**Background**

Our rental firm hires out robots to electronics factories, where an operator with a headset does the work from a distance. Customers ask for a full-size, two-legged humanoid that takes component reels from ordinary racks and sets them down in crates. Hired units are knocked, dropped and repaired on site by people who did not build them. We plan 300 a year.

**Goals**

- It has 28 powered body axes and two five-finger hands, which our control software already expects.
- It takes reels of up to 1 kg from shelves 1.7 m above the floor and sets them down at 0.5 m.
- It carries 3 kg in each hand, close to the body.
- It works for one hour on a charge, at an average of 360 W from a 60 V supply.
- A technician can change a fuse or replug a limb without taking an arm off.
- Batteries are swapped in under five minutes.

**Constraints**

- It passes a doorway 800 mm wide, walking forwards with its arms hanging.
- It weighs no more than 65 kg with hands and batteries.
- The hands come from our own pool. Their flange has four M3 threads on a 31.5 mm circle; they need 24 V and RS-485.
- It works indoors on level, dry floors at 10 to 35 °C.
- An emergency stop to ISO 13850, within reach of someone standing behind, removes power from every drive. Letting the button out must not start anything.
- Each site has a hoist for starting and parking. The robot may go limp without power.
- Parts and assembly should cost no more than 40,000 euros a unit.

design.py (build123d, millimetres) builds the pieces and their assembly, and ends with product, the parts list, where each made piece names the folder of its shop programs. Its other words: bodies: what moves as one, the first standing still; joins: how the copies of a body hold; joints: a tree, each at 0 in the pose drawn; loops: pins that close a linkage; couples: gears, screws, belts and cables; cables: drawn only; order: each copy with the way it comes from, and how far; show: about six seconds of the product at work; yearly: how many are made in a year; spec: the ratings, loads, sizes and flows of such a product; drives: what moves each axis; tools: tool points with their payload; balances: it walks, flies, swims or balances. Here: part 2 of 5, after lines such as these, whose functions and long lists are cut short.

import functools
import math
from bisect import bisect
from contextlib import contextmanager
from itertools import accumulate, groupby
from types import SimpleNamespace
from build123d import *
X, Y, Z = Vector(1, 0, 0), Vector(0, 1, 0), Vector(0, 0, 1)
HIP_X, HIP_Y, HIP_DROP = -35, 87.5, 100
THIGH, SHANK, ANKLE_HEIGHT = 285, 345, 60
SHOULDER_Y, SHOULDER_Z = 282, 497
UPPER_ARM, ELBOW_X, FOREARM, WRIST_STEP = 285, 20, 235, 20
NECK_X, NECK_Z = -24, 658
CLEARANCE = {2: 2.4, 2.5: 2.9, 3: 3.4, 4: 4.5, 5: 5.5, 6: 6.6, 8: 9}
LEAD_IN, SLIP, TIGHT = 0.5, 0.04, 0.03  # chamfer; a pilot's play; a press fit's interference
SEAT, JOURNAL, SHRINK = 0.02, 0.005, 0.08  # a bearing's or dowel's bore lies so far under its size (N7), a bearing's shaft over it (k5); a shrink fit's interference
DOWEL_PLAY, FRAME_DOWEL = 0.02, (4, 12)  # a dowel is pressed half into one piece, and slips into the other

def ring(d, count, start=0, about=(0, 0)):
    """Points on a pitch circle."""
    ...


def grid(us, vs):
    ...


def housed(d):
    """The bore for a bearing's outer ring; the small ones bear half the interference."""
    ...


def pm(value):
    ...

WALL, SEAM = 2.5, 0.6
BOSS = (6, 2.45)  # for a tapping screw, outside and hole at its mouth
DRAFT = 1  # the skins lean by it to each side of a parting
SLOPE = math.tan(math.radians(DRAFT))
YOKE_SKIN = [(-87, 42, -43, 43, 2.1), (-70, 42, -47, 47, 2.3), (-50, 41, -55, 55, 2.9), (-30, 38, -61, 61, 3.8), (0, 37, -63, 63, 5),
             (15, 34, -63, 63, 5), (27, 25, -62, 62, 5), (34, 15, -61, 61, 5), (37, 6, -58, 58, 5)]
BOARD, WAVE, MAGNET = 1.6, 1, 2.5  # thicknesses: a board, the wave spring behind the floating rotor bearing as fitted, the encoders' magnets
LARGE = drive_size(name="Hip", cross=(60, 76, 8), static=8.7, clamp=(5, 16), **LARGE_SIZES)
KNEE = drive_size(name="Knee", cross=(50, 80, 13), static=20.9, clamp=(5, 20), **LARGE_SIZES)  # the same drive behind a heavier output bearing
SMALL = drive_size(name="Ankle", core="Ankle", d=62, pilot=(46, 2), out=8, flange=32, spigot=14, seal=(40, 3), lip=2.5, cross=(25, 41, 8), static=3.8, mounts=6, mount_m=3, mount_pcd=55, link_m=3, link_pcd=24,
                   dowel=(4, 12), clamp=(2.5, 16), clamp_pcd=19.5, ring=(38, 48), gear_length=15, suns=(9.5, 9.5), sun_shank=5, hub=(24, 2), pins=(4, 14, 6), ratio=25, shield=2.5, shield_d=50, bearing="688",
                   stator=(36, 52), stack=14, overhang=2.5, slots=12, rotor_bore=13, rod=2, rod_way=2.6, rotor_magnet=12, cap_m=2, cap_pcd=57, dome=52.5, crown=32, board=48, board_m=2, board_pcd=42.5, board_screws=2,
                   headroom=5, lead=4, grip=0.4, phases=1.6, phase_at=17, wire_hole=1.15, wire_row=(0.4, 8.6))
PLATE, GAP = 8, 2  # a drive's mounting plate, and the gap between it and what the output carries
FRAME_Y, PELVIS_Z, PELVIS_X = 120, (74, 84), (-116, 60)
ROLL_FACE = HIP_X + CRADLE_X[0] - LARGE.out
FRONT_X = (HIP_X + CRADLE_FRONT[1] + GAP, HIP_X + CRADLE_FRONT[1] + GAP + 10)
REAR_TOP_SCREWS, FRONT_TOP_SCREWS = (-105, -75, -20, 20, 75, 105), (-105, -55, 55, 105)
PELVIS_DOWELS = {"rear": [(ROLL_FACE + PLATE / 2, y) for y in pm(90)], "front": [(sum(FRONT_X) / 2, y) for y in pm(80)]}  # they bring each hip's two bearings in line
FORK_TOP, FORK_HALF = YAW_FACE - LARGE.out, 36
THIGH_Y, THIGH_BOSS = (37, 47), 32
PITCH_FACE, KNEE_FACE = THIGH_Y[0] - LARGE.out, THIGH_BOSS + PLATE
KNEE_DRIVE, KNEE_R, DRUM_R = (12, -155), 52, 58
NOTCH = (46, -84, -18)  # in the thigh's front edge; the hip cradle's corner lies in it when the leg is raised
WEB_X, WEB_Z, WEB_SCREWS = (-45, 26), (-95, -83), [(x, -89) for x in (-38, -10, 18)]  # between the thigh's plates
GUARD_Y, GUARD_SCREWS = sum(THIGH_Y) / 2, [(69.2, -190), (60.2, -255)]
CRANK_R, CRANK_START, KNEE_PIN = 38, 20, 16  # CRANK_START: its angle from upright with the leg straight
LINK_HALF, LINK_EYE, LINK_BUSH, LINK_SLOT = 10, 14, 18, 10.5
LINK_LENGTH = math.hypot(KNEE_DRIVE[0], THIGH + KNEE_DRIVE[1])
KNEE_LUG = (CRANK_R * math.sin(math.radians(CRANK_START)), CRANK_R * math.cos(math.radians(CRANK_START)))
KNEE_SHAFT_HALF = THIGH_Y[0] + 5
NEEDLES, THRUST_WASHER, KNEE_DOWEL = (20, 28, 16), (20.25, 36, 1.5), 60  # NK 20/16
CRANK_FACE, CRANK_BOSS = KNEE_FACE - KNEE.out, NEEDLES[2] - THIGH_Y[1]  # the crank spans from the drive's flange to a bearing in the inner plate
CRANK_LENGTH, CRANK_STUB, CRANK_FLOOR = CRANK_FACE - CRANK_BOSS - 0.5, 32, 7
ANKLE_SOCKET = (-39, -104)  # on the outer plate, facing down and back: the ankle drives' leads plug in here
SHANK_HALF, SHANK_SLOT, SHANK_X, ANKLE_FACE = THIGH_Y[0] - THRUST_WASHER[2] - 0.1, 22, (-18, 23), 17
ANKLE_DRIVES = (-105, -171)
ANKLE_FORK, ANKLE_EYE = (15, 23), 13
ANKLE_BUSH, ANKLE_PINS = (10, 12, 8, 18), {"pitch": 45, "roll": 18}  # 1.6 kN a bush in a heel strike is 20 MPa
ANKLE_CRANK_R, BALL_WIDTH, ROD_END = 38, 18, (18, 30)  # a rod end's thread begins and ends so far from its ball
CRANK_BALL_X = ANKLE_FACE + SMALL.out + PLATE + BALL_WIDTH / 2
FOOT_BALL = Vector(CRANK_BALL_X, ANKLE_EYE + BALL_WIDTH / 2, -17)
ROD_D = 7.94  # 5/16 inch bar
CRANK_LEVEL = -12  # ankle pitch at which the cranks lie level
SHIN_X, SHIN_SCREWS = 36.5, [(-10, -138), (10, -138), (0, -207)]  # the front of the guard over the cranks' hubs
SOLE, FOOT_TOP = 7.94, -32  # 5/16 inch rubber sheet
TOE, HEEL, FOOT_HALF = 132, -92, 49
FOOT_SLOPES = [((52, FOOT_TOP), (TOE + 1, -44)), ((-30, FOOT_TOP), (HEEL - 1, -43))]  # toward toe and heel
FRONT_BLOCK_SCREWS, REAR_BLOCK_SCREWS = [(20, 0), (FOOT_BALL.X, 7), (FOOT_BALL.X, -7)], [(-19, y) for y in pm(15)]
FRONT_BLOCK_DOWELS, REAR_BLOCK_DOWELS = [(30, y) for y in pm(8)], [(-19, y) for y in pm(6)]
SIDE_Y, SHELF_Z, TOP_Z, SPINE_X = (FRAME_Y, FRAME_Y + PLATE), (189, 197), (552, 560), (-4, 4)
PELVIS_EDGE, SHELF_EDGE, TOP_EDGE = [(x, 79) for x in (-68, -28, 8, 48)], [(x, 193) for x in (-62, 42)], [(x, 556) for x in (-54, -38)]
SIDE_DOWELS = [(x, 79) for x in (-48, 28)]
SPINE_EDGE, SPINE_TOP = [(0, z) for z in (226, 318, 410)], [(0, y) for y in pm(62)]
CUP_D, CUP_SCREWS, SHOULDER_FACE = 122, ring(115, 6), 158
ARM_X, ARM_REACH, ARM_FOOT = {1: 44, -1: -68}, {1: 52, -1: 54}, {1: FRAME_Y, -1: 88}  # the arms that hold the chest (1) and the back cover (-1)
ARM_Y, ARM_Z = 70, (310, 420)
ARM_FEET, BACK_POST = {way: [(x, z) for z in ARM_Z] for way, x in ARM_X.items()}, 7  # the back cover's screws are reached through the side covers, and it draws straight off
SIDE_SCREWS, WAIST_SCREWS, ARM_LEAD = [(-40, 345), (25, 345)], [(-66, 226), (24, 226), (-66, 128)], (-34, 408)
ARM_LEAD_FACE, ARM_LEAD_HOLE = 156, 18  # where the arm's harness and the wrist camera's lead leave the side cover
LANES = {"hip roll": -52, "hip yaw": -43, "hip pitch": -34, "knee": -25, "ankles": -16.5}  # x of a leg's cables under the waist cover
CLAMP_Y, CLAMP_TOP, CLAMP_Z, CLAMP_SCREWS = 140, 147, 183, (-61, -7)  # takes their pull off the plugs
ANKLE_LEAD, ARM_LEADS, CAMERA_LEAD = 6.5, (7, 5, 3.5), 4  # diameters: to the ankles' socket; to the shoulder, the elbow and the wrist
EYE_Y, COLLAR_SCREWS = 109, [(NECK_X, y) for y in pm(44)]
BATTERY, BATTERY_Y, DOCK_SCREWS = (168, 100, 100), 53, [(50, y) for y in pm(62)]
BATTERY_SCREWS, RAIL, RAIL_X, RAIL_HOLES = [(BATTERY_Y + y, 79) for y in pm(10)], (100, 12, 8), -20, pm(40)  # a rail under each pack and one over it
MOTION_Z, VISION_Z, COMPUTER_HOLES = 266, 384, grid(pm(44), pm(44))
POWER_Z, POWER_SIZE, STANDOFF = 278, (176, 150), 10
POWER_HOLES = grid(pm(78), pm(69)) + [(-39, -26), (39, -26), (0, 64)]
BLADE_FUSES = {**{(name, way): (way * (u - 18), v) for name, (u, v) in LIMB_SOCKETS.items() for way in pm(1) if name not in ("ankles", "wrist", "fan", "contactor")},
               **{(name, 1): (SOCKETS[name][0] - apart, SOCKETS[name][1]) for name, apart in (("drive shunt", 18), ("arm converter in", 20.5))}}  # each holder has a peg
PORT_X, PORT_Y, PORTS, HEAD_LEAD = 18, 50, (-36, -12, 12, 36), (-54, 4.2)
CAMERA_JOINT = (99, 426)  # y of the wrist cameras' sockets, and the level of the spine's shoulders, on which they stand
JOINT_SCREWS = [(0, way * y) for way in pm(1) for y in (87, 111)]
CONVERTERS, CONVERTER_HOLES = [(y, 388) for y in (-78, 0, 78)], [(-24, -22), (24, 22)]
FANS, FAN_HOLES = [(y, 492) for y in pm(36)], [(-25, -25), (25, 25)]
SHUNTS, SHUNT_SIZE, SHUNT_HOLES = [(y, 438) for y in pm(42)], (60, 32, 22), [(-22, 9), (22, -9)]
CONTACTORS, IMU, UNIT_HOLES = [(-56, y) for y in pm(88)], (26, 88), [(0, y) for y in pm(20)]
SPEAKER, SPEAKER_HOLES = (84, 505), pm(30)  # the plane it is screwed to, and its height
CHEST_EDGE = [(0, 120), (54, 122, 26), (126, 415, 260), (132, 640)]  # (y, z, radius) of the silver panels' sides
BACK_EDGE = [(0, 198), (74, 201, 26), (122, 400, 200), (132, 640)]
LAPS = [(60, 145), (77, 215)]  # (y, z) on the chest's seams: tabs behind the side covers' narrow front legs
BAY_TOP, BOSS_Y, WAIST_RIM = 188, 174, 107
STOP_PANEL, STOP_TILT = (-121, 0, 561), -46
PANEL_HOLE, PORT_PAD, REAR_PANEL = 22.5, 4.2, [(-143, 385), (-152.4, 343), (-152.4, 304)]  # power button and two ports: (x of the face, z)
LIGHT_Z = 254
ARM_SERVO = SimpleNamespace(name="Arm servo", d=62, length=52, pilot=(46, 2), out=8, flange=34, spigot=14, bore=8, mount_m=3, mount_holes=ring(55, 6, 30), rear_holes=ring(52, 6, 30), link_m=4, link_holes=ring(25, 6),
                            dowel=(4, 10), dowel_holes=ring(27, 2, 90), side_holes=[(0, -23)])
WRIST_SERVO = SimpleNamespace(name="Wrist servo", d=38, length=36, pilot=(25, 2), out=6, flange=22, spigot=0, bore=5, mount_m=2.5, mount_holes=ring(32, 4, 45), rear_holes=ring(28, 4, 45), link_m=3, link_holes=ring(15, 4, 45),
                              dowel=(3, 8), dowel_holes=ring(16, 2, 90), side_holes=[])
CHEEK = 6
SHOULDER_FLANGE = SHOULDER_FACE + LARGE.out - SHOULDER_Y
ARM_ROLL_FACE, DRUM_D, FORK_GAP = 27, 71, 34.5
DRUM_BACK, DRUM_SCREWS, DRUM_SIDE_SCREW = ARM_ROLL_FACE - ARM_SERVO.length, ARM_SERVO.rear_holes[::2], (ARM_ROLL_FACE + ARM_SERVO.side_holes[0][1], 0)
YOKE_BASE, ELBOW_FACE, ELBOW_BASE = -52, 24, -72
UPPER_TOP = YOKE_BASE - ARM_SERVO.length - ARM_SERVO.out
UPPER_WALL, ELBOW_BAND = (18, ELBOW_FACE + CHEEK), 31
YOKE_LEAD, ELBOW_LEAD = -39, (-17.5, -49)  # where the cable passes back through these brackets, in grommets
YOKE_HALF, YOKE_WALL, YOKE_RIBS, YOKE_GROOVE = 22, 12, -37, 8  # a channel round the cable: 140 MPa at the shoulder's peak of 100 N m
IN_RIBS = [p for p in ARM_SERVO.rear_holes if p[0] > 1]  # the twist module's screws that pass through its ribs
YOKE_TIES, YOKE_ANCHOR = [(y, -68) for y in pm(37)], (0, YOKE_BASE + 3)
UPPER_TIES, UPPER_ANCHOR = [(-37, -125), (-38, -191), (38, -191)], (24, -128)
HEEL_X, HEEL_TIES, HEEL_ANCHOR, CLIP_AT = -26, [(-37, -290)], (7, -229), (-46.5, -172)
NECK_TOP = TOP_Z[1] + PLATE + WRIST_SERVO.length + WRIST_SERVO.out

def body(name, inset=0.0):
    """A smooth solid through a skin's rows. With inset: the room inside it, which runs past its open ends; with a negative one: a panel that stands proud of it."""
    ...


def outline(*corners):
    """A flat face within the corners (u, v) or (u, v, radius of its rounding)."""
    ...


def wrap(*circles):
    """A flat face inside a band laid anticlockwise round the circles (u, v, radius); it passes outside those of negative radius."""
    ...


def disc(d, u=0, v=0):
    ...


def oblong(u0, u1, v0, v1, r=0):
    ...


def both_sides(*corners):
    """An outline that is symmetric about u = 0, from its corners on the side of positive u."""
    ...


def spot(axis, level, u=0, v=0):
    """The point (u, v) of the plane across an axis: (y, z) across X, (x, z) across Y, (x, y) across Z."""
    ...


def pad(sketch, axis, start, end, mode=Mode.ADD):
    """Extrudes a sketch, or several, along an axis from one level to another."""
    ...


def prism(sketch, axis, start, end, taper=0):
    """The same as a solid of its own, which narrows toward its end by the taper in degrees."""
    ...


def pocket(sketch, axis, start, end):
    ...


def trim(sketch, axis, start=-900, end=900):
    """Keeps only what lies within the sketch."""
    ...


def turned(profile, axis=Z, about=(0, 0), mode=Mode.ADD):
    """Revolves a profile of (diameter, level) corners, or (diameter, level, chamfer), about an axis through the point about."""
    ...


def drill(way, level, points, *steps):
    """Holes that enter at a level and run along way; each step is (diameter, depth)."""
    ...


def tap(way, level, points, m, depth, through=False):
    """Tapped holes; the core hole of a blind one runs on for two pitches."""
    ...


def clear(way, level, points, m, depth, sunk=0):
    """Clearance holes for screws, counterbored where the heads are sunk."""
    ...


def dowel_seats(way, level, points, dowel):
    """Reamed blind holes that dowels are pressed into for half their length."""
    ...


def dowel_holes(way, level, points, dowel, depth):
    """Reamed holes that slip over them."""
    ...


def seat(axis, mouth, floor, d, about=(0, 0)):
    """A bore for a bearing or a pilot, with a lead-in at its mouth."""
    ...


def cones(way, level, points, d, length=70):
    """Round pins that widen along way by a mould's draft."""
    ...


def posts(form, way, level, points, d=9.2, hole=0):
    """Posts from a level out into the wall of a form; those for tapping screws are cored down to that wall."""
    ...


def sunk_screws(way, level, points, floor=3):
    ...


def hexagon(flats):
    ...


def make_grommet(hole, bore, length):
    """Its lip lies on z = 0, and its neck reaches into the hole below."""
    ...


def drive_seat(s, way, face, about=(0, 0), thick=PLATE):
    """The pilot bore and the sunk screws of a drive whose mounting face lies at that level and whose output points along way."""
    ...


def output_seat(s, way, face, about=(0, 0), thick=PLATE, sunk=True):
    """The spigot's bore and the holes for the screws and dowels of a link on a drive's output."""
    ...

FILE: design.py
def make_hip_fork():
    """Hangs under the yaw drive and carries the pitch drive."""
    under, outer = FORK_TOP - PLATE, PITCH_FACE + PLATE
    with BuildPart() as fork:
        pad(outline((-FORK_HALF, outer), (-FORK_HALF, -34, 30), (FORK_HALF, -34, 30), (FORK_HALF, outer)), Z, under, FORK_TOP)
        pad(wrap((FORK_HALF, FORK_TOP, 0), (-FORK_HALF, FORK_TOP, 0), (0, -HIP_DROP, 54)), Y, PITCH_FACE, outer)
        output_seat(LARGE, -Z, FORK_TOP, sunk=False)
        drive_seat(LARGE, Y, PITCH_FACE, (0, -HIP_DROP))
    return fork.part


def knee_end(outer, way):
    """The knee shaft's seat in a thigh plate, and the holes for the web and the guard."""
    seat(Y, THIGH_Y[0] * way, KNEE_SHAFT_HALF * way, NEEDLES[0], (0, -THIGH))
    drill(-Y * way, outer, [(0, -THIGH)], (CLEARANCE[6], 10), (13, 2))
    clear(-Y * way, outer, WEB_SCREWS, 5, 10, 5.2)
    for x, z in GUARD_SCREWS:
        tap(-X, x, [(GUARD_Y * way, z)], 3, 11)


def ankle_socket_screws():
    return ring(16, 2, 135, ANKLE_SOCKET)


def ankle_socket_place():
    return facing(Y, spot(Y, THIGH_Y[1], *ANKLE_SOCKET), -X - Z)


def make_thigh_outer():
    inner, outer = THIGH_Y
    with BuildPart() as plate:
        pad(wrap((0, 0, 50), (-10, -75, 46), (0, -THIGH, KNEE_R), (*KNEE_DRIVE, DRUM_R), NOTCH), Y, inner, outer)
        pad(disc(LARGE.d + 4, *KNEE_DRIVE), Y, THIGH_BOSS, inner)
        pocket(disc(LARGE.d + 1, *KNEE_DRIVE), Y, KNEE_FACE, outer)
        pocket([outline((-42, -76, 7), (-4, -76, 7), (-4, -44, 7), (-40, -34, 7)), outline((-44, -212, 7), (-42, -264, 7), (36, -264, 7), (42, -218, 7))], Y, outer, outer - 6)
        output_seat(LARGE, Y, inner, thick=outer - inner)
        drive_seat(KNEE, -Y, KNEE_FACE, KNEE_DRIVE)
        tap(-Y, outer, ankle_socket_screws(), 3, outer - inner, through=True)
        knee_end(outer, 1)
    return plate.part


def make_thigh_inner():
    inner, outer = (-y for y in THIGH_Y)
    with BuildPart() as plate:
        pad(wrap((20, -74, 8), (0, 0, -66), (-47, -62, 8), (0, -THIGH, KNEE_R), (*KNEE_DRIVE, DRUM_R), NOTCH), Y, outer, inner)
        pad(disc(NEEDLES[1] + 12, *KNEE_DRIVE), Y, inner, CRANK_BOSS)
        seat(Y, outer, CRANK_BOSS, housed(NEEDLES[1]), KNEE_DRIVE)
        pocket([oblong(-44, -16, -196, -104, 8), outline((-6, -104, 8), (-6, -128, 8), (54, -128, 8), (32, -104, 8)), oblong(40, 59, -178, -136, 8)], Y, outer, inner)
        pocket(outline((-44, -206, 7), (-42, -264, 7), (36, -264, 7), (44, -206, 7)), Y, outer, outer + 6)
        knee_end(outer, -1)
    return plate.part


def make_thigh_outer_right():
    return mirror(make_thigh_outer(), Plane.XZ)


def make_thigh_inner_right():
    return mirror(make_thigh_inner(), Plane.XZ)


def make_thigh_web():
    half = THIGH_Y[0]
    with BuildPart() as web:
        pad(oblong(*WEB_X, -half, half, 2), Z, *WEB_Z)
        pocket(oblong(WEB_X[0] + 13, WEB_X[1] - 13, -20, 20, 10), Z, *WEB_Z)
        for way in (1, -1):
            tap(-Y * way, half * way, WEB_SCREWS, 5, 10)
    return web.part


def thigh_front(more=0.0):
    return wrap((0, -THIGH, KNEE_R + more), (*KNEE_DRIVE, DRUM_R + more))


def make_thigh_guard():
    """Lies on the front edges of both thigh plates, and covers the knee's linkage."""
    with BuildPart() as guard:
        pad(thigh_front(WALL), Y, *pm(THIGH_Y[1]))
        chamfer([e for e in guard.edges() if abs(e.center().Y) > THIGH_Y[1] - 0.1], 1)
        for x, z in GUARD_SCREWS:
            pad([disc(8, y, z) for y in pm(GUARD_Y)], X, x - 4, x)
            clear(-X, x, [(y, z) for y in pm(GUARD_Y)], 3, 8)
        pocket(thigh_front(), Y, *pm(THIGH_Y[1]))
        trim(oblong(20, 90, -THIGH + 20, -116), Y)
    return guard.part


def make_knee_shaft():
    """Hardened and ground: the needles run on it."""
    half = KNEE_SHAFT_HALF
    with BuildPart() as shaft:
        turned([(0, -half), (NEEDLES[0], -half, LEAD_IN), (NEEDLES[0], half, LEAD_IN), (0, half)])
        for way in (1, -1):
            tap(-Z * way, half * way, [(0, 0)], 6, 14)
    return shaft.part


def make_knee_crank():
    """Two cheeks, bridged behind the link. It lies on z = 0 with its pin toward +y; a stub in its far end runs in the inner plate."""
    slot = [CRANK_FACE + z for z in pm(LINK_SLOT)]
    with BuildPart() as crank:
        pad(wrap((0, 0, 28.5), (0, CRANK_R, LINK_EYE)), Z, 0, CRANK_LENGTH)
        pocket(oblong(-40, 60, *slot), X, -4, 40)
        pocket(oblong(15, 60, *slot), X, -40, 40)
        seat(Z, 0, 4, KNEE.spigot)
        clear(-Z, CRANK_LENGTH, KNEE.link_holes, KNEE.link_m, CRANK_LENGTH, CRANK_LENGTH - CRANK_FLOOR)
        dowel_holes(Z, 0, KNEE.dowel_holes, KNEE.dowel, KNEE.dowel[1] / 2 + 1)
        drill(Z, 0, [(0, CRANK_R)], (KNEE_PIN - SEAT, CRANK_LENGTH))
        seat(Z, CRANK_LENGTH, CRANK_LENGTH - CRANK_STUB / 2, NEEDLES[0] - SEAT)
    return crank.part


def make_knee_crank_right():
    return mirror(make_knee_crank(), Plane.XZ)


def make_knee_link():
    """Of tempered bar. From the crank's pin at the origin down to the shank's; it is hollowed behind to pass the knee shaft in a deep squat."""
    low = -LINK_LENGTH
    with BuildPart() as link:
        pad(wrap((0, 0, LINK_EYE), (-20, -26, -16), (-17, low + 37, -18), (0, low, LINK_EYE), (LINK_EYE - 40, low + 44, 40), (23, -26, -16)), Y, *pm(LINK_HALF))
        for z in (0, low):
            seat(Y, LINK_HALF, -LINK_HALF, LINK_BUSH, (0, z))
    return link.part


def make_shank():
    """One piece from the knee's fork to the ankle's, bored from behind for the two ankle drives."""
    back, front = SHANK_X
    low = ANKLE_DRIVES[1] - 40
    with BuildPart() as shank:
        pad(wrap((0, 0, 22), (back, -50, 0), (back, low, 0), (0, -SHANK, ANKLE_EYE), (33, -280, -20), (front, low, 0), (front, -45, 0), (*KNEE_LUG, LINK_EYE)), Y, *pm(SHANK_HALF))
        trim(both_sides((ANKLE_FORK[1], -400), (ANKLE_FORK[1], -300, 40), (SHANK_HALF, low, 40), (SHANK_HALF, 60)), X)
        pocket(oblong(-SHANK_SLOT, SHANK_SLOT, -66, -22, 10), X, -40, 40)
        pocket(oblong(*pm(LINK_SLOT), -40, 80), X, -40, 40)
        pocket(oblong(-ANKLE_FORK[0], ANKLE_FORK[0], -400, -SHANK + 36, 10), X, -40, 40)
        pocket(both_sides((17, -296, 10), (28, low - 2, 10)), X, back, 8)
        for z in ANKLE_DRIVES:
            pocket(disc(SMALL.d + 1, 0, z), X, back, ANKLE_FACE)
            seat(X, ANKLE_FACE, front, SMALL.pilot[0], (0, z))
            clear(-X, front, [(-v, z + u) for u, v in SMALL.mount_holes], 3, front - ANKLE_FACE, 3.2)
        for way in (1, -1):
            seat(Y, SHANK_HALF * way, (SHANK_HALF - NEEDLES[2]) * way, housed(NEEDLES[1]))
            pocket(disc(NEEDLES[0] + 2), Y, SHANK_HALF * way, 0)
        drill(-Y, SHANK_HALF, [(0, -SHANK)], (ANKLE_BUSH[1], 2 * SHANK_HALF))
        drill(-Y, SHANK_HALF, [KNEE_LUG], (KNEE_PIN - SEAT, 2 * SHANK_HALF))
        tap(-X, front, SHIN_SCREWS, 3, 7)
    return shank.part


def shin_form(inset=0.0):
    return prism(wrap((SHIN_X - 200, -190, 200 - inset), (SHIN_X - 40, -88, 40 - inset)), Y, -100, 100)


def make_shin_guard():
    with BuildPart() as guard:
        add(shin_form() - shin_form(WALL))
        trim(both_sides((12, -272, 6), (21, -200, 200), (21, -68, 8)), X, 0, 60)
        add(posts(shin_form, X, SHANK_X[1], SHIN_SCREWS))
        sunk_screws(-X, SHANK_X[1], SHIN_SCREWS)
    return guard.part


def make_ankle_crank():
    """Lies on z = 0, its ball toward +y."""
    with BuildPart() as crank:
        pad(wrap((0, 0, 17), (0, ANKLE_CRANK_R, 7)), Z, 0, PLATE)
        output_seat(SMALL, Z, 0)
        tap(-Z, PLATE, [(0, ANKLE_CRANK_R)], 6, PLATE, through=True)
    return crank.part


def rod_ends(level, way, pitch, turn):
    """A rod's two balls in the shank's frame, with its crank turned up by that angle."""
    foot = (Pos(0, 0, -SHANK) * Rot(0, pitch, 0) * Pos(FOOT_BALL.X, way * FOOT_BALL.Y, FOOT_BALL.Z)).position
    return Vector(CRANK_BALL_X, way * ANKLE_CRANK_R * math.cos(math.radians(turn)), level + ANKLE_CRANK_R * math.sin(math.radians(turn))), foot


def rod_length(level):
    top, foot = rod_ends(level, 1, CRANK_LEVEL, 0)
    return round((top - foot).length)


def make_long_rod(level=ANKLE_DRIVES[0]):
    """Hangs down from its upper ball, with M6 at both ends."""
    top, low = -ROD_END[0] - 2, -rod_length(level) + ROD_END[0] + 2
    with BuildPart() as rod:
        turned([(0, top), (6, top, 0.6), (6, top - 18), (ROD_D, top - 18, 0.5), (ROD_D, low + 18, 0.5), (6, low + 18), (6, low, 0.6), (0, low)])
    return rod.part


def make_short_rod():
    return make_long_rod(ANKLE_DRIVES[1])


def make_rod_end():
    """The eye of a female M6 rod end; its stud lies along x and its shank toward -z."""
    with BuildPart() as eye:
        pad(disc(20), X, -3.25, 3.25)
        turned([(0, -8), (6, -8), (10, -15), (10, -ROD_END[1]), (0, -ROD_END[1])])
        add(Solid.make_sphere(7.03), mode=Mode.SUBTRACT)
        drill(Z, -ROD_END[1], [(0, 0)], (6, ROD_END[1] - ROD_END[0]))
    return eye.part


def make_rod_ball():
    with BuildPart() as ball:
        Sphere(7)
        pad(disc(8.4), Z, *pm(BALL_WIDTH / 2))
        drill(Z, -BALL_WIDTH / 2, [(0, 0)], (6.1, BALL_WIDTH))
    return ball.part


def make_ankle_cross():
    """The pitch pin is pressed right through it, and a roll pin into each end."""
    half, arm = ANKLE_FORK[0] - 1.1, 8
    with BuildPart() as cross:
        pad(outline(*[(a * x - b * y, b * x + a * y) for a, b in ((1, 0), (0, 1), (-1, 0), (0, -1)) for x, y in ((half, -arm), (half, arm))]), Z, -arm, arm)
        for way in (X, Y):
            drill(way, -half, [(0, 0)], (ANKLE_BUSH[0] - SEAT, 2 * half))
    return cross.part


def make_front_block():
    """The front roll bearing's block, with the nose that both rods pull on."""
    with BuildPart() as block:
        pad(wrap((-ANKLE_EYE, FOOT_TOP, 0), (ANKLE_EYE, FOOT_TOP, 0), (0, 0, ANKLE_EYE)), X, *ANKLE_FORK)
        pad(outline((ANKLE_FORK[1], FOOT_TOP), (FOOT_BALL.X + 8, FOOT_TOP), (FOOT_BALL.X + 8, -10.5, 7), (ANKLE_FORK[1], -10.5)), Y, *pm(ANKLE_EYE))
        drill(X, ANKLE_FORK[0], [(0, 0)], (ANKLE_BUSH[1], ANKLE_BUSH[2]))
        tap(Y, -ANKLE_EYE, [(FOOT_BALL.X, FOOT_BALL.Z)], 6, 2 * ANKLE_EYE, through=True)
        tap(Z, FOOT_TOP, FRONT_BLOCK_SCREWS, 4, 8.5)
        dowel_seats(Z, FOOT_TOP, FRONT_BLOCK_DOWELS, FRAME_DOWEL)
    return block.part


def make_rear_block():
    with BuildPart() as block:
        pad(wrap((-21, FOOT_TOP, 0), (21, FOOT_TOP, 0), (0, 0, ANKLE_EYE)), X, -ANKLE_FORK[1], -ANKLE_FORK[0])
        drill(-X, -ANKLE_FORK[0], [(0, 0)], (ANKLE_BUSH[1], ANKLE_BUSH[2]))
        tap(Z, FOOT_TOP, REAR_BLOCK_SCREWS, 4, 8.5)
        dowel_seats(Z, FOOT_TOP, REAR_BLOCK_DOWELS, FRAME_DOWEL)
    return block.part


def footprint():
    return wrap((TOE - 46, 0, 46), (82, FOOT_HALF - 24, 24), (5, 158, -120), (HEEL + 32, FOOT_HALF - 30, 30), (HEEL + 32, 30 - FOOT_HALF, 30), (5, -158, -120), (82, 24 - FOOT_HALF, 24))


def make_foot():
    """Ribs fan out from the ankle and fall toward toe and heel."""
    under = SOLE - ANKLE_HEIGHT
    toe_bays = [((55, 5), (122, 5), (116, 22), (55, 12.5)), ((50, 17), (110, 27), (88, 42), (50, 35))]
    heel_bays = [((-34, 5), (-34, 14), (-84, 22), (-84, 5)), ((-32, 19), (-32, 37), (-64, 44), (-80, 27))]
    side_bays = [((42, 20), (42, 34), (-10, 33), (-10, 20))]
    with BuildPart() as foot:
        pad(footprint(), Z, under, FOOT_TOP)
        trim(outline((HEEL - 1, under), (TOE + 1, under), *reversed(FOOT_SLOPES[0]), *FOOT_SLOPES[1]), Y)
        pocket([outline(*[(x, way * y, 3.3) for x, y in bay]) for bay in toe_bays + heel_bays + side_bays for way in (1, -1)], Z, FOOT_TOP, under + 4)
        clear(Z, under, FRONT_BLOCK_SCREWS + REAR_BLOCK_SCREWS, 4, FOOT_TOP - under, FOOT_TOP - under - 5)
        dowel_holes(-Z, FOOT_TOP, FRONT_BLOCK_DOWELS + REAR_BLOCK_DOWELS, FRAME_DOWEL, FRAME_DOWEL[1] / 2 + 1)
    return foot.part


def make_sole():
    with BuildPart() as sole:
        pad(footprint(), Z, 0, SOLE)
        drill(Z, 0, FRONT_BLOCK_SCREWS + REAR_BLOCK_SCREWS, (8, SOLE))  # the blocks come off without it
    return sole.part


# ======== Torso

def edge_threads(points, m, depth):
    for way in (1, -1):
        tap(-Y * way, FRAME_Y * way, points, m, depth)


def rail_screws():
    return grid([RAIL_X + x for x in RAIL_HOLES], pm(BATTERY_Y))


def make_battery_rail():
    """Runs in a groove of the pack, which enters over its tapered end at -x."""
    long, half, high = RAIL[0] / 2, RAIL[1] / 2, RAIL[2]
    with BuildPart() as rail:
        pad(outline((-long, 2 - half), (6 - long, -half), (long, -half), (long, half), (6 - long, half), (-long, half - 2)), Z, 0, high)
        clear(-Z, high, [(x, 0) for x in RAIL_HOLES], 3, high, 4)
    return rail.part


def make_pelvis_plate():
    """The floor of the battery bay."""
    low, top = PELVIS_Z
    with BuildPart() as plate:
        pad(oblong(*PELVIS_X, *pm(FRAME_Y), 6), Z, low, top)
        pocket([oblong(-94, 20, way * near, way * far, 12) for way in (1, -1) for near, far in ((8, BATTERY_Y - 8), (BATTERY_Y + 8, 102))], Z, low, top)
        clear(-Z, top, [(ROLL_FACE + PLATE / 2, y) for y in REAR_TOP_SCREWS] + [(sum(FRONT_X) / 2, y) for y in FRONT_TOP_SCREWS], 4, top - low, 6)
        tap(-Z, top, DOCK_SCREWS, 4, top - low, through=True)
        tap(-Z, top, rail_screws(), 3, top - low, through=True)
        tap(X, PELVIS_X[0], [(way * y, z) for way in (1, -1) for y, z in BATTERY_SCREWS], 4, 10)
        dowel_holes(Z, low, sum(PELVIS_DOWELS.values(), []), FRAME_DOWEL, top - low)
        edge_threads(PELVIS_EDGE, 5, 11)
        for way in (1, -1):
            dowel_seats(-Y * way, FRAME_Y * way, SIDE_DOWELS, FRAME_DOWEL)
    return plate.part


def make_side_plate():
    """Lies about y = 0 and serves both sides, so that its screws' heads stand on its face."""
    half = PLATE / 2
    with BuildPart() as plate:
        pad(outline((-76, PELVIS_Z[0], 4), (56, PELVIS_Z[0], 4), (56, 430, 40), (64, 480, 30), (58, 528, 20), (16, 562, 20), (-62, 562, 6), (-76, 520, 40)), Y, -half, half)
        pocket([disc(LARGE.d + 2, 0, SHOULDER_Z), oblong(-48, 40, 94, 178, 12), oblong(-58, -10, 238, 332, 8), oblong(12, 34, 238, 332, 10), oblong(-52, -12, 358, 426, 12), oblong(12, 34, 358, 420, 10)], Y, -half, half)
        clear(Y, -half, PELVIS_EDGE, 5, PLATE)
        clear(Y, -half, SHELF_EDGE + TOP_EDGE + SPINE_EDGE + [(u, SHOULDER_Z + v) for u, v in CUP_SCREWS], 4, PLATE)
        clear(Y, -half, ARM_FEET[1], 3, PLATE)
        drill(Y, -half, ARM_FEET[-1], (BACK_POST - SEAT, PLATE))
        dowel_holes(Y, -half, SIDE_DOWELS, FRAME_DOWEL, PLATE)
        tap(Y, -half, SIDE_SCREWS + WAIST_SCREWS + [(x, CLAMP_Z) for x in CLAMP_SCREWS], 3, PLATE, through=True)
    return plate.part


def make_shelf():
    """The roof of the battery bay; carries the contactors and the inertial unit."""
    low, top = SHELF_Z
    with BuildPart() as shelf:
        pad(oblong(-76, 56, *pm(FRAME_Y), 4), Z, low, top)
        pocket([oblong(-66, -12, -44, 44, 10), oblong(12, 46, -44, 44, 10), oblong(12, 46, -104, -62, 10)] + [oblong(-34, -12, way * 62, way * 108, 8) for way in (1, -1)], Z, low, top)
        tap(-Z, top, [(x + u, y + v) for x, y in (*CONTACTORS, IMU) for u, v in UNIT_HOLES] + rail_screws(), 3, top - low, through=True)
        edge_threads(SHELF_EDGE, 4, 10)
    return shelf.part


def make_spine():
    """Stands across the chest; the computers are on its front, the power electronics on its back."""
    with BuildPart() as spine:
        pad(both_sides((FRAME_Y, SHELF_Z[1]), (FRAME_Y, 426), (72, 426, 10), (72, TOP_Z[0])), X, *SPINE_X)
        pocket([disc(56, *fan) for fan in FANS] + [oblong(-34, 34, MOTION_Z - 54, MOTION_Z + 70, 12), oblong(-12, 12, 528, 540, 5)] + [oblong(way * 52, way * 106, 217, 340, 9) for way in (1, -1)], X, *SPINE_X)
        pocket([oblong(way * 20, way * 108, 373, 403, 8) for way in (1, -1)] + [oblong(-14, 14, 350, 458, 10)], X, SPINE_X[1], SPINE_X[0] + 2)
        clear(X, SPINE_X[0], [(u, z + v) for z in (MOTION_Z, VISION_Z) for u, v in COMPUTER_HOLES], 3, PLATE, 4)
        tap(X, SPINE_X[0], [(u, POWER_Z + v) for u, v in POWER_HOLES] + [(y - u, z + v) for y, z in CONVERTERS for u, v in CONVERTER_HOLES]
            + [(y - u, z + v) for y, z in SHUNTS for u, v in SHUNT_HOLES] + [(y + u, z + v) for y, z in FANS for u, v in FAN_HOLES], 3, PLATE, through=True)
        tap(-Z, TOP_Z[0], SPINE_TOP, 4, 10)
        tap(-Z, CAMERA_JOINT[1], JOINT_SCREWS, 3, 7)
        edge_threads(SPINE_EDGE, 4, 10)
    return spine.part


def lead_slot():
    return oblong(HEAD_LEAD[0] - 4, HEAD_LEAD[0] + 4, -9, 9, 3.5)


def make_top_plate():
    """Carries the neck on a raised pad, and the lifting eyes."""
    low, top = TOP_Z
    with BuildPart() as plate:
        pad(oblong(-62, 12, *pm(FRAME_Y), 3), Z, low, top)
        pad(disc(WRIST_SERVO.d + 2, NECK_X), Z, top, top + PLATE)
        clear(Z, low, [(NECK_X + u, v) for u, v in WRIST_SERVO.rear_holes], 3, 2 * PLATE, 2 * PLATE - 4)
        drill(Z, low, [(NECK_X, 0)], (10, 2 * PLATE))
        pocket([oblong(-48, -8, way * 56, way * 94, 8) for way in (1, -1)], Z, low, top)
        pocket(lead_slot(), Z, low, top)
        clear(-Z, top, SPINE_TOP, 4, PLATE, 4.2)
        tap(-Z, top, [(NECK_X, y) for y in pm(EYE_Y)], 8, PLATE, through=True)
        tap(-Z, top, COLLAR_SCREWS, 3, PLATE, through=True)
        edge_threads(TOP_EDGE, 4, 10)
    return plate.part


def make_shoulder_cup():
    """Holds a shoulder pitch drive out from the side plate; z = 0 is the drive's mounting face."""
    foot, s = SIDE_Y[1] - SHOULDER_FACE, LARGE
    with BuildPart() as cup:
        turned([(s.pilot[0], 0, LEAD_IN), (s.pilot[0], PLATE), (CUP_D, PLATE, 3), (CUP_D, foot, LEAD_IN), (s.d + 2, foot, LEAD_IN), (s.d + 2, 0)])
        clear(-Z, PLATE, s.mount_holes, s.mount_m, PLATE, s.mount_m + 0.2)
        tap(Z, foot, CUP_SCREWS, 4, 10)
    return cup.part


def make_power_board():
    with BuildPart() as board:
        pad(oblong(*pm(POWER_SIZE[0] / 2), *pm(POWER_SIZE[1] / 2), 4), Z, 0, BOARD)
        drill(Z, 0, POWER_HOLES, (3.2, BOARD))
        drill(Z, 0, BLADE_FUSES.values(), (2.4, BOARD))
    return board.part

def torso_form(inset=0.0):
    return body("torso", inset)


def panel(edge, way, grow=0.0):
    """What a silver panel takes up, from the middle of the torso outward, with draft."""
    grow += 100 * SLOPE
    return prism(both_sides(*[(y and y + grow, z - grow, *r) for y, z, *r in edge]), X, NECK_X, NECK_X + 170 * way, DRAFT)


def neckline(grow=0.0):
    return outline((-66 - grow, -57 - grow, 34), (NECK_X, -60 - grow), (62 + grow, -57 - grow, 54), (62 + grow, 57 + grow, 54), (NECK_X, 60 + grow), (-66 - grow, 57 + grow, 34))


def neck_holes():
    """For the collar and the lifting eyes."""
    return [prism(sketch, Z, 545, 700) for sketch in (neckline(SEAM), *[disc(18, NECK_X, y) for y in pm(EYE_Y)])]


def vent_field(y, z, wide, high, pitch=7.5):
    rows = range(-(count := int(high / 2 / (0.87 * pitch))), count + 1)
    points = [((k + row % 2 / 2) * pitch, row * 0.87 * pitch) for row in rows for k in range(-8, 9)]
    return [(y + u, z + v) for u, v in points if abs(2 * u / wide) ** 3 + abs(2 * v / high) ** 3 <= 1]


def torso_panel(form, edge, way, patch, patch_from):
    """The chest's or the back's shell, with its raised patch and the bosses for the four arms that hold it."""
    with BuildPart() as relief:
        add(body("torso", -1.5) - torso_form(WALL / 2))
        trim(patch, X, patch_from, 200 * way)
    with BuildPart() as cover:
        add(form() - form(WALL))
        add(panel(edge, way), mode=Mode.INTERSECT)
        trim(oblong(-200, 200, 0, 700), X, NECK_X + way * SEAM / 2, 200 * way)
        add(relief.part)
        add(neck_holes(), mode=Mode.SUBTRACT)
        add(posts(torso_form, X * way, ARM_X[way] + way * ARM_REACH[way], arm_screws(), *BOSS))
    return cover.part


def arm_screws():
    return grid(pm(ARM_Y), ARM_Z)


def make_cover_arm(way=1):
    """From its foot, which is y = 0, forward and inward to a boss of the chest or the back cover."""
    tip, reach, blend = ARM_Y - ARM_FOOT[way], ARM_REACH[way], 3.5 if way > 0 else 30
    with BuildPart() as arm:
        pad(outline((-5, 0), (-5, -10, 3), (4, -10, 3.5), (reach - 14, tip + 7, blend), (reach - 3, tip + 7, 3.3), (reach - 3, tip - 5), (reach, tip - 5), (reach, tip + 13, 3),
                    (reach - 11, tip + 13, blend), (5, 0, 3)), Z, -4, 4)
        tap(-Y, 0, [(0, 0)], 3, 10, through=True)
        clear(-X, reach, [(tip, 0)], 3, 3)
    return arm.part


def make_back_arm():
    return make_cover_arm(-1)


def laps(inward, outward, half, start, end):
    """Blocks with draft that reach so far to each side of the chest's seams."""
    return [prism(oblong(*sorted((way * (y - inward), way * (y + outward))), z - half, z + half), X, start, end, 0.6 * DRAFT) for y, z in LAPS for way in (1, -1)]


def make_chest_cover():
    with BuildPart() as roots:
        add(laps(14, -2, 1.15, 115, 89))
        add(torso_form(WALL / 2), mode=Mode.INTERSECT)
    with BuildPart() as tabs:
        add(laps(14, 11, 1.15, 115, 89))
        add(torso_form(WALL + 0.3), mode=Mode.INTERSECT)
    with BuildPart() as cover:
        add(torso_panel(torso_form, CHEST_EDGE, 1, both_sides((70, 436, 36), (102, 566, 8)), 20))
        add([roots.part, tabs.part])
        drill(-X, 140, [p for y in (-47, 0, 47) for p in vent_field(y, 516, 40, 32)], (3.6, 70))
        add(posts(torso_form, X, SPEAKER[0], [(y, SPEAKER[1] - 22) for y in SPEAKER_HOLES], *BOSS))
    return cover.part


def stop_place():
    return Pos(STOP_PANEL) * Rot(0, STOP_TILT, 0)


@functools.cache
def back_form(inset=0.0):
    """The torso with the stop button's mound and the power button's dish."""
    sunk, z = REAR_PANEL[0]
    with BuildPart() as form:
        add(torso_form(inset))
        add(stop_place() * Solid.make_cone(48 - inset / 2, 26 - inset / 2, 20, Plane((0, 0, -20 - inset))))
        turned([(0, sunk + inset), (32 + inset, sunk + inset), (64 + inset, sunk + inset - 16), (0, sunk + inset - 16)], X, (0, z), Mode.SUBTRACT)
    return form.part


def make_back_cover(drilled=True):
    with BuildPart() as cover:
        add(torso_panel(back_form, BACK_EDGE, -1, both_sides((66, 512, 22), (96, 580, 6)) - disc(84, 0, 556), -60))
        drill(X, -170, vent_field(0, 457, 90, 40) + [p for y in pm(85) for p in vent_field(y, 457, 36, 40)], (3.6, 60))
        for face, z in REAR_PANEL[1:]:
            pad(disc(36, 0, z), X, face, face + PORT_PAD)
        drill(X, -160, [(0, z) for _, z in REAR_PANEL], (PANEL_HOLE, 25))
        pocket(oblong(-42, 42, LIGHT_Z - 3, LIGHT_Z + 3, 2.5), X, -160, -140)
        if drilled:
            add(stop_place() * Solid.make_cylinder(PANEL_HOLE / 2, 10, Plane((0, 0, -5))), mode=Mode.SUBTRACT)
    return cover.part


@functools.cache
def side_form(inset=0.0):
    """The torso with the left shoulder's boss, and under it a pad for the leads' grommet."""
    face = BOSS_Y - inset
    with BuildPart() as form:
        add(torso_form(inset))
        turned([(0, 100), (144 - 2 * inset, 100), (142 - 2 * inset, 150), (138 - 2 * inset, 166 - inset / 3), (131 - inset, face), (108 + inset, face), (104 + inset, face - 3), (0, face - 3)], Y, (0, SHOULDER_Z))
        turned([(0, 130), (ARM_LEAD_HOLE + 12 - 2 * inset, 130), (ARM_LEAD_HOLE + 10 - 2 * inset, ARM_LEAD_FACE - inset), (0, ARM_LEAD_FACE - inset)], Y, ARM_LEAD)
    return form.part


def side_cuts():
    """The waist's arch with the battery bay's mouth, and the silver panels."""
    arch = outline((-200, 60), (200, 60), (200, 115), (90, 115), (80, 300, 92), (-108, 300, 92), (-115, BAY_TOP), (-200, BAY_TOP))
    return [prism(arch, Y, 230, -1, 0.6)], [panel(CHEST_EDGE, 1, SEAM), panel(BACK_EDGE, -1, SEAM)]


@functools.cache
def make_side_cover():
    with BuildPart() as cover:
        add(side_form() - side_form(WALL))
        trim(oblong(-200, 200, 100, 620), Y, SEAM / 2, 200)
        for cuts in side_cuts():
            add(cuts, mode=Mode.SUBTRACT)
        drill(Y, 110, [(0, SHOULDER_Z)], (83, 80))
        add(posts(torso_form, Y, SIDE_Y[1], SIDE_SCREWS))
        sunk_screws(-Y, SIDE_Y[1], SIDE_SCREWS)
        drill(-Y, 190, [ARM_LEAD], (ARM_LEAD_HOLE, 60))
        add(cones(Y, SIDE_Y[1], ARM_FEET[-1], 7), mode=Mode.SUBTRACT)
    return cover.part


def make_side_cover_right():
    return mirror(make_side_cover(), Plane.XZ)


def waist_form(inset=0.0):
    return body("waist", inset) & prism(outline((-111, 107), (81, 107), (72, 292, 83), (-100, 292, 83)), Y, WAIST_RIM, 200, DRAFT)


def make_waist_cover():
    with BuildPart() as cover:
        add(waist_form() - body("waist", WALL))
        add(posts(waist_form, Y, SIDE_Y[1], WAIST_SCREWS))
        sunk_screws(-Y, SIDE_Y[1], WAIST_SCREWS)
    return cover.part


def make_waist_cover_right():
    return mirror(make_waist_cover(), Plane.XZ)


def make_collar():
    top = NECK_TOP - 1.5
    with BuildPart() as collar:
        add(torso_form() - torso_form(WALL))
        trim(neckline(), Z, 545, 620)
        turned([(0, 584), (80, 584), (78, 593), (62, 600), (53, top), (0, top)], Z, (NECK_X, 0))
        turned([(0, 580), (72, 580), (71, 591), (57, 597), (48, top), (0, top)], Z, (NECK_X, 0), Mode.SUBTRACT)
        pad([disc(9, *p) for p in COLLAR_SCREWS], Z, TOP_Z[1], 596)
        sunk_screws(-Z, TOP_Z[1], COLLAR_SCREWS)
        pocket(lead_slot(), Z, 580, 620)
    return collar.part


def make_stop_guard():
    with BuildPart() as guard:
        turned([(PANEL_HOLE, 0), (50, 0), (46, 19, 1), (40, 19), (40, 2), (PANEL_HOLE, 2)])
        pocket(oblong(-12, 12, 9, 40, 6), X, -30, 30)
    return guard.part


def make_panel_unit(head, high, deep):
    """A button or socket for a 22 mm panel hole; its flange bears on z = 0."""
    with BuildPart() as unit:
        turned([(0, -deep), (19, -deep), (19, -14), (22, -14), (22, 0), (27, 0), (27, 2, 0.8), *([(16, 2), (16, high - 9), (head, high - 9), (head, high, 3)] if high > 9 else [(head, 2), (head, high, 0.4)]), (0, high)])
    return unit.part


def make_panel_nut():
    with BuildPart() as nut:
        pad(hexagon(26), Z, 0, 3)
        drill(Z, 0, [(0, 0)], (22, 3))
    return nut.part


def make_box(size, holes=(), m=3, depth=6, r=4, through=False):
    """A bought unit that stands on z = 0, with tapped holes in its base, or clearance holes through it."""
    with BuildPart() as unit:
        pad(oblong(*pm(size[0] / 2), *pm(size[1] / 2), r), Z, 0, size[2])
        if holes:
            drill(Z, 0, holes, (CLEARANCE[m], size[2]) if through else (m, depth))
    return unit.part


def make_computer(high):
    with BuildPart() as computer:
        add(make_box((112, 110, high), COMPUTER_HOLES, depth=8, r=8))
        pocket([oblong(-44, 44, v - 2, v + 2) for v in range(-42, 43, 7)], Z, high, high - 8)
        for way in (1, -1):
            pocket([oblong(u - 7, u + 7, 10, 18) for u in PORTS], X, 56 * way, PORT_Y * way)
    return computer.part


def make_footed_unit(size):
    """A bought unit with a foot for two screws."""
    with BuildPart() as unit:
        add(make_box((size[0], 50, 3), UNIT_HOLES, through=True))
        pad(oblong(*pm(size[0] / 2), *pm(size[1] / 2), 3), Z, 3, size[2])
    return unit.part


def make_fan():
    with BuildPart() as fan:
        add(make_box((60, 60, 15), grid(pm(25), pm(25)), through=True))
        pocket(disc(56), Z, 0, 15)
        pad(disc(24), Z, 0, 14)
        pad([Rot(0, 0, a) * oblong(-29, 29, -1.5, 1.5) for a in (0, 90)], Z, 0, 2)
        pad([Rot(0, 0, 360 * k / 7) * outline((10, -2), (26, 2), (24, 11), (10, 3)) for k in range(7)], Z, 6, 8)
    return fan.part


def make_speaker():
    with BuildPart() as speaker:
        pad(oblong(-36, 36, -28, 16, 6), Z, -3, 0)
        pad(oblong(-34, 34, -14, 14, 12), Z, -22, -3)
        drill(-Z, 0, [(y, -22) for y in SPEAKER_HOLES], (CLEARANCE[3], 3))
    return speaker.part


def make_battery():
    """Its plug end lies on x = 0; the far end has the pull handle, the charge lamps and the locking tab. Its grooves run on the bay's rails."""
    long, wide, high = BATTERY
    with BuildPart() as pack:
        pad(oblong(*pm(wide / 2), 0, high, 6), X, -long, 0)
        pocket(oblong(-24, 24, 12, 58, 14), X, -long, 12 - long)
        pad(oblong(-25, 25, 44, 53), X, -long, 5 - long)
        drill(X, -long, [(y, 84) for y in (-15, -5, 5, 15)], (3, 1))
        drill(X, -long, [(-36, 72)], (12, 1.5))
        tab = PELVIS_X[0] - 40
        pad(oblong(-18, 18, -10, 2, 1.5), X, tab - 4, tab)
        drill(X, tab - 4, [(y - BATTERY_Y, z - PELVIS_Z[1]) for y, z in BATTERY_SCREWS], (CLEARANCE[4], 4))
        half, roof = RAIL[1] / 2 + 0.2, SHELF_Z[0] - PELVIS_Z[1]
        pocket([oblong(-half, half, 0, RAIL[2] + 0.3), oblong(-half, half, roof - RAIL[2] - 0.3, roof)], X, 0, RAIL_X - RAIL[0] / 2 - 44)
    return pack.part


def make_battery_dock():
    with BuildPart() as dock:
        pad(oblong(40, 58, -72, 72, 2), Z, 0, 4)
        pad(oblong(40, 56, -54, 54, 2), Z, 4, 44)
        drill(Z, 0, DOCK_SCREWS, (CLEARANCE[4], 4))
    return dock.part


def make_lifting_eye():
    with BuildPart() as eye:
        turned([(0, -8), (8, -8, 0.8), (8, 0), (12, 0), (12, 33, 2), (0, 33)])
        add(Solid.make_torus(9.5, 3, Plane((0, 0, 42), z_dir=X)))
    return eye.part


def make_cable_clamp():
    """Stands on y = 0."""
    high = CLAMP_TOP - SIDE_Y[1]
    with BuildPart() as clamp:
        pad(oblong(CLAMP_SCREWS[0] - 4.5, CLAMP_SCREWS[1] + 4.5, 0, high, 2), Z, -5, 5)
        for name, x in LANES.items():
            drill(Z, -5, [(x, CLAMP_Y - SIDE_Y[1])], (ANKLE_LEAD if name == "ankles" else LARGE.lead, 10))
        clear(-Y, high, [(x, 0) for x in CLAMP_SCREWS], 3, high, 5)
    return clamp.part


def make_twin_grommet():
    """Slit, and tight on both leads."""
    with BuildPart() as grommet:
        add(make_grommet(ARM_LEAD_HOLE, 0, WALL + 1))
        for u, d in ((-3, ARM_LEADS[0]), (4.5, CAMERA_LEAD)):
            drill(-Z, 1, [(u, 0)], (d, 6))
    return grommet.part


def make_ankle_socket():
    """Stands on z = 0 between its two screws; the supply comes in from -x, and two keyed plugs go in from +x."""
    with BuildPart() as socket:
        pad(oblong(-5, 5, -13, 13, 2), Z, 0, 3)
        pad(oblong(-16, 20, -13, 13, 3), Z, 3, 14)
        pocket([oblong(y - 5.3, y + 5.3, 6, 11.4) for y in pm(6.2)], X, 20, 14)
        clear(-Z, 14, [(0, y) for y in pm(8)], 3, 14, 10)
    return socket.part


def make_camera_joint():
    """Stands on z = 0 between its two screws; the wrist camera's lead plugs in from -x, and the computer's leaves toward +x."""
    with BuildPart() as joint:
        pad(oblong(*pm(4), *pm(16), 2), Z, 0, 4)
        pad(oblong(*pm(6), *pm(7), 1), Z, 0, 12)
        clear(-Z, 4, [(0, y) for y in pm(12)], 3, 4)
    return joint.part


def make_standoff():
    with BuildPart() as post:
        pad(hexagon(5.5), Z, 0, STANDOFF)
        pad(disc(3), Z, 0, -6)
        drill(-Z, STANDOFF, [(0, 0)], (3, 7))
    return post.part


def make_status_light():
    with BuildPart() as light:
        pad(oblong(-41.95, 41.95, -2.95, 2.95, 2.45), X, -150, -145)
    return light.part


# ======== Arms; both sides share every piece

def make_servo_case(s):
    """A servo module's case; z = 0 is its mounting face."""
    with BuildPart() as case:
        turned([(s.flange + 0.4, s.pilot[1]), (s.pilot[0] - SLIP, s.pilot[1], 0.3), (s.pilot[0] - SLIP, 0), (s.d, 0, LEAD_IN), (s.d, 14 - s.length), (s.d - 1, 13.5 - s.length), (s.d, 13 - s.length),
                (s.d, -s.length, 1), (s.bore, -s.length), (s.bore, -8), (s.flange + 0.4, -8)])
        drill(-Z, 0, s.mount_holes, (s.mount_m, 7))
        drill(Z, -s.length, s.rear_holes, (3, 7))
        if s.side_holes:
            drill(-X, s.d / 2, s.side_holes, (4, 6))
    return case.part


def make_servo_output(s):
    spigot = [(s.spigot - SLIP, s.out), (s.spigot - SLIP, s.out + 2, 0.3), (s.bore, s.out + 2)] if s.spigot else [(s.bore, s.out)]
    with BuildPart() as output:
        turned([(s.bore, -7.9), (s.flange, -7.9), (s.flange, s.out, 0.3), *spigot])
        drill(-Z, s.out, s.link_holes, (s.link_m, 9))
        dowel_holes(-Z, s.out, s.dowel_holes, s.dowel, s.dowel[1] / 2 + 1)
    return output.part


def rear_seat(s, way, face, about=(0, 0), sunk=True):
    """The screws' holes for a module whose back lies at that level and whose output points along way."""
    clear(way, face - CHEEK * sum(way), [(about[0] + u, about[1] + v) for u, v in s.rear_holes], 3, CHEEK, 3.2 * sunk)


def make_shoulder_bracket():
    """From the pitch drive's output to the roll module."""
    foot, outer, stem = SHOULDER_FLANGE + PLATE, ARM_ROLL_FACE + CHEEK, 9.5
    with BuildPart() as bracket:
        pad(wrap((0, 0, 31), (outer, -23, 0), (outer, 23, 0)), Y, SHOULDER_FLANGE, foot)
        pad(outline((foot, -15), (foot, -stem, 5), (-38, -stem), (-38, stem), (foot, stem, 5), (foot, 15), (foot - 1, 15), (foot - 1, -15)), X, -12, outer)
        pad(wrap((-66, stem, 0), (-66, -stem, 0), (-60, -stem - 10, -10), (0, 0, DRUM_D / 2 - 0.5), (-60, stem + 10, -10)), X, ARM_ROLL_FACE, outer)
        pocket(oblong(foot, foot + 11, -20, 20), X, 17, outer)  # for the head of the screw that lies in line with the stem
        drill(-Y, -38, LARGE.link_holes[:1], (9.5, -49 - foot))
        seat(Y, SHOULDER_FLANGE, SHOULDER_FLANGE + 3, LARGE.spigot)
        clear(Y, SHOULDER_FLANGE, LARGE.link_holes, 5, PLATE)
        dowel_holes(Y, SHOULDER_FLANGE, LARGE.dowel_holes, LARGE.dowel, PLATE)
        drive_seat(ARM_SERVO, X, ARM_ROLL_FACE, thick=CHEEK)
    return bracket.part


def drum_form(inset=0.0):
    end, d = DRUM_BACK - 7.5 + inset, DRUM_D - 2 * inset
    with BuildPart() as form:
        turned([(0, end), (d - 2.3, end, 2 - inset / 2), (d - 1.6, 0), (d - 0.6, 0), (d, ARM_ROLL_FACE - 0.3 + inset), (0, ARM_ROLL_FACE - 0.3 + inset)], X)
    return form.part


def make_shoulder_drum(drilled=True):
    """The black drum between the yoke's cheeks."""
    with BuildPart() as drum:
        add(drum_form() - drum_form(WALL))
        add(posts(drum_form, -X, DRUM_BACK, DRUM_SCREWS))
        sunk_screws(X, DRUM_BACK, DRUM_SCREWS)
        add(prism(oblong(ARM_SERVO.d / 2, DRUM_D / 2 - 1.5, -4.5, 4.5), X, DRUM_BACK - 6, DRUM_SIDE_SCREW[0] + 5, 0.55))  # the side screw draws it onto the module
        if drilled:
            drill(-Y, DRUM_D / 2, [DRUM_SIDE_SCREW], (CLEARANCE[4], 6))
            drill(Y, -DRUM_D / 2, [(DRUM_BACK + 4, 0)], (8, 6))
    return drum.part


def make_yoke_bracket():
    """Upright and foot are one channel, whose ribs lead the shoulder's pitch torque round the corner."""
    face, half, deck = ARM_ROLL_FACE + ARM_SERVO.out, YOKE_HALF, YOKE_BASE + CHEEK
    outer = face + YOKE_WALL
    with BuildPart() as bracket:
        pad(outline((outer, -half), (outer, half), (face - 3, half, 10), (12, 32, 20), (-32, 32, 26), (-32, -32, 26), (12, -32, 20), (face - 3, -half, 10)), Z, YOKE_BASE, deck)
        pad(outline((-half, YOKE_BASE), (half, YOKE_BASE), (half, half, half), (-half, half, half)), X, face, outer)
        pad(outline((outer, -half), (outer, half), (5, half, 4), (5, YOKE_GROOVE, 6), (face, YOKE_GROOVE, 7.5), (face, -YOKE_GROOVE, 7.5), (5, -YOKE_GROOVE, 6), (5, -half, 4)), Z, deck, YOKE_RIBS)
        pocket(disc(ARM_SERVO.flange + 1), X, face + CHEEK, outer)
        pocket(oblong(*pm(YOKE_GROOVE), YOKE_BASE, 0), X, face + CHEEK, outer)
        output_seat(ARM_SERVO, X, face, thick=CHEEK, sunk=False)
        rear_seat(ARM_SERVO, -Z, YOKE_BASE, sunk=False)
        clear(Z, deck, IN_RIBS, 3, YOKE_RIBS - deck)
        drill(Z, YOKE_BASE, [(0, 0)], (ARM_SERVO.spigot, CHEEK))
        drill(-X, face + CHEEK, [(0, YOKE_LEAD)], (10, CHEEK + 4))
        tap(X, -32, [YOKE_ANCHOR], 3, 7)
    return bracket.part


def beyond(way, z, out):
    """What lies beyond a shell's end at height z, with draft from the parting."""
    rise = z - out * (0.1 + 100 * 0.6 * SLOPE)
    return prism(both_sides((0, z - out * 0.1), (100, rise), (100, z + 50 * out)), Y if way.X else X, -100, 100)


def half_shell(shell, screwed):
    """One half of a shell that is split across its way. Screws pass along that way through the one half, into the other half at the ties and into the bracket at the anchor."""
    side = -shell.way if screwed else shell.way
    with BuildPart() as half:
        add(shell.form() - shell.form(WALL))
        trim(oblong(-500, 500, -500, 500), Vector(*map(abs, side)), 0.15 * sum(side), 300 * sum(side))
        for cuts in shell.cuts(sum(side)):
            if cuts:
                add(cuts, mode=Mode.SUBTRACT)
        if screwed:
            for level, points in ((0, shell.ties), (shell.foot, [shell.anchor])):
                add(posts(shell.form, side, level, points))
                sunk_screws(shell.way, level, points)
        else:
            add(posts(shell.form, side, 0, shell.ties, *BOSS))
    return half.part


def round_cap(axis, face, d, foot, root, inset):
    """The round boss over a joint's axis, with a shallow dish in it; it is d across at its face, and foot where it rises from the root."""
    way = math.copysign(1, face)
    top = face - way * inset
    turned([(0, way * root), (foot - 2 * inset, way * root), (foot - 1.5 - 2 * inset, face - way * (5 + inset / 2)), (d - inset, top), (d - 3 - inset, top), (d - 6 - inset, top - way), (0, top - way)], axis)


@functools.cache
def yoke_form(inset=0.0):
    with BuildPart() as form:
        add(body("yoke", inset) - beyond(X, YOKE_SKIN[-1][0] - inset, 1))
        for face in pm(67):
            round_cap(X, face, 60, 65.5, 40, inset)
    return form.part


def yoke_cuts(side):
    """Those that face the mould's cavity, and those that face its core: the open end, and the gap between the cheeks."""
    return [beyond(X, YOKE_SKIN[0][0], -1)], [prism(both_sides((0, -43.5), (FORK_GAP, -42.5, 13), (FORK_GAP, 120)), Y, -100, 100)]


YOKE = SimpleNamespace(form=yoke_form, cuts=yoke_cuts, way=X, ties=YOKE_TIES, anchor=YOKE_ANCHOR, foot=-32)


def make_yoke_front():
    return half_shell(YOKE, False)


def make_yoke_rear():
    with BuildPart() as shell:
        add(half_shell(YOKE, True))
        drill(X, -70, [(0, 0)], (4, 10))
    return shell.part


def make_upper_bracket():
    """From the twist module's output to the elbow module; it steps back to leave the forearm room."""
    inner, outer = UPPER_WALL
    elbow = (ELBOW_X, -UPPER_ARM)
    with BuildPart() as bracket:
        pad(outline((-22, outer), (-22, -22, 21), (22, -22, 21), (22, outer)), Z, UPPER_TOP - CHEEK, UPPER_TOP)
        pad(wrap((22, UPPER_TOP, 0), (-22, UPPER_TOP, 0), (-22, -140, 0), (HEEL_X + 16, -262, 16), (HEEL_X + 8, -301, 8), (*elbow, 33), (8.5, -246.5, -7), (22, -214, 0)), Y, inner, outer)
        pocket(disc(ARM_SERVO.d + 1, *elbow), Y, inner, ELBOW_FACE)
        pocket(outline((-12, -140, 7), (14, -140, 7), (14, -212, 7), (-16, -232, 7)), Y, inner, outer - 3)
        output_seat(ARM_SERVO, -Z, UPPER_TOP, thick=CHEEK, sunk=False)
        drive_seat(ARM_SERVO, Y, ELBOW_FACE, elbow, CHEEK)
        tap(X, -22, [UPPER_ANCHOR], 3, 7)
        tap(-Y, outer, [HEEL_ANCHOR], 3, outer - inner, through=True)
    return bracket.part


def sleeve_side(end, drop=0.0):
    """What lies between the height end and the slanted line where the upper arm's silver shells meet the black elbow cover."""
    return outline((-120, end), (-120, -291 - drop), (-30, -275 - drop, 30), (4, -222 - drop, 90), (120, -138 - drop), (120, end))


def upper_form(inset=0.0):
    return body("upper", inset)
